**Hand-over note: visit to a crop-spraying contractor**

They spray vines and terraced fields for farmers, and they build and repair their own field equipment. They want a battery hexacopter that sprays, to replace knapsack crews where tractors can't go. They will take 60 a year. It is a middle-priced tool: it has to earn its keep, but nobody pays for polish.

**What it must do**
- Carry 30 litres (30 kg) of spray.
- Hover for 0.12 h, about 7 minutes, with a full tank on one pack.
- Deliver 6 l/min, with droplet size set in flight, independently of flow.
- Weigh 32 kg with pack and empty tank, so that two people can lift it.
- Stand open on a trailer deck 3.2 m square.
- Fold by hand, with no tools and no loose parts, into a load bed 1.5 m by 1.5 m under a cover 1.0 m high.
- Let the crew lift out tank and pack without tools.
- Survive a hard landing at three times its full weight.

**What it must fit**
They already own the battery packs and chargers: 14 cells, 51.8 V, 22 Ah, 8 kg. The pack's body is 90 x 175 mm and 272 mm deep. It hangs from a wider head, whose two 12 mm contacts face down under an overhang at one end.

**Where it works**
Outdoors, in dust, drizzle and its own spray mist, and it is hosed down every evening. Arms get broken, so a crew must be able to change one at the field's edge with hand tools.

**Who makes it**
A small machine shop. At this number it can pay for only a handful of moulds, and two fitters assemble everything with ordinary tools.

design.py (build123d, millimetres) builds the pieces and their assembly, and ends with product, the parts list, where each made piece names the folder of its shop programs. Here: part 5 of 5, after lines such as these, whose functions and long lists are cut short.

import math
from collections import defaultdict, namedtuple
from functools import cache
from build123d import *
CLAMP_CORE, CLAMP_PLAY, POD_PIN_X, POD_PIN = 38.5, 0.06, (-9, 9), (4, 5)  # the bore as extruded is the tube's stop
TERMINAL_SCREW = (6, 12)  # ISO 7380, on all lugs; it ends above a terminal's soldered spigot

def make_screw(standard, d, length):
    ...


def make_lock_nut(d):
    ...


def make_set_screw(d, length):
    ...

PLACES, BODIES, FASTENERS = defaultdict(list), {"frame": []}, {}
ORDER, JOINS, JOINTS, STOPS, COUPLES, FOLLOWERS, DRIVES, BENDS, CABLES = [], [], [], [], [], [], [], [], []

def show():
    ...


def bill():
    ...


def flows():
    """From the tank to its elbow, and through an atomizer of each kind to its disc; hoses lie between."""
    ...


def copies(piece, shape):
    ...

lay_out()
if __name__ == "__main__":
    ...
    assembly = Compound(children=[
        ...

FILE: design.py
        *copies("Button screw M4x6, thread lock", make_screw("ISO7380", 4, 6)),  # Button screw M4x6, thread lock
        *copies("Button screw M5x12, thread lock", make_screw("ISO7380", 5, 12)),  # Button screw M5x12, thread lock
        *copies("Button screw M5x16, thread lock", make_screw("ISO7380", 5, 16)),  # Button screw M5x16, thread lock
        *copies("Cap screw M4x10, thread lock", make_screw("ISO4762", 4, 10)),  # Cap screw M4x10, thread lock
        *copies("Cap screw M4x16, thread lock", make_screw("ISO4762", 4, 16)),  # Cap screw M4x16, thread lock
        *copies("Cap screw M4x35, thread lock", make_screw("ISO4762", 4, 35)),  # Cap screw M4x35, thread lock
        *copies("Cap screw M5x20, thread lock", make_screw("ISO4762", 5, 20)),  # Cap screw M5x20, thread lock
        *copies("Cover screw M4x10, nylon patch", make_screw("ISO7380", 4, 10)),  # Cover screw M4x10, nylon patch
        *copies("Cross bolt M4x16", make_screw("ISO7380", 4, 16)),  # Cross bolt M4x16
        *copies("Cross bolt M4x30", make_screw("ISO7380", 4, 30)),  # Cross bolt M4x30
        *copies("Cross bolt M4x40", make_screw("ISO7380", 4, 40)),  # Cross bolt M4x40
        *copies("Cross bolt M4x45", make_screw("ISO7380", 4, 45)),  # Cross bolt M4x45
        *copies("Lock nut M4", make_lock_nut(4)),  # Lock nut M4
        *copies("Lock nut M5", make_lock_nut(5)),  # Lock nut M5
        *copies("Lock nut M6", make_lock_nut(6)),  # Lock nut M6
        *copies("Lock nut M8", make_lock_nut(8)),  # Lock nut M8
        *copies("Set screw M4x5, thread lock", make_set_screw(*POD_PIN)),  # Set screw M4x5, thread lock
        *copies("Terminal screw M6x12, thread lock", make_screw("ISO7380", *TERMINAL_SCREW)),  # Terminal screw M6x12, thread lock
        *copies("Pivot bolt M8x20 A4-80, thread lock", make_screw("ISO4762", 8, 20)),  # Pivot bolt M8x20 A4-80, thread lock
        *copies("Tapping screw 2.9x19", make_screw("TAPPING", 2.9, 19)),  # Tapping screw 2.9x19
        *copies("Tapping screw 2.9x9.5", make_screw("TAPPING", 2.9, 9.5)),  # Tapping screw 2.9x9.5
    ])

    product = {
        "name": "Agricultural spraying hexacopter drone",
        "yearly": 60,
        "pieces": bill(),
        "bodies": BODIES,
        "joins": JOINS,
        "joints": sorted(JOINTS, key=lambda j: "fold" not in j["name"]),
        "stops": STOPS,
        "couples": COUPLES,
        "followers": FOLLOWERS,
        "bends": BENDS,
        "drives": DRIVES,
        "tools": [{"on": "Tank-1", "at": [0, 0, 480], "payload_kg": 30}],
        "balances": True,
        #   Rotors: board > XT90 > two 6 mm2 leads through hinge and tube > ESC (120 A) > motor. The ESC also feeds the lamp. No brakes or encoders.
        #   Pumps and atomizers: front board, 15 A fuse > spray driver > one lead to each pump (grommet) and each atomizer (lead plug, arm, lamp duct, stalk).
        # 5 V and 12 V, 3 A: front board, 10 A fuse > power module > flight controller > receiver, compass, radar, camera and flow meter.
        # Signals: flight controller > deck grommet > lead plug > one grey lead to each ESC, and one to the spray driver. The transmitter disarms the drives; there is no stop button.
        "cables": CABLES,
        "order": ORDER,
        "show": show(),
        "carries": [{"on": ["Tank-1"], "newtons": 300}],
        "spec": {"grams": 32000, "volts": 51.8, "watts": 8000, "run_hours": 0.12, "use": "outdoor", "flows": flows()},
    }
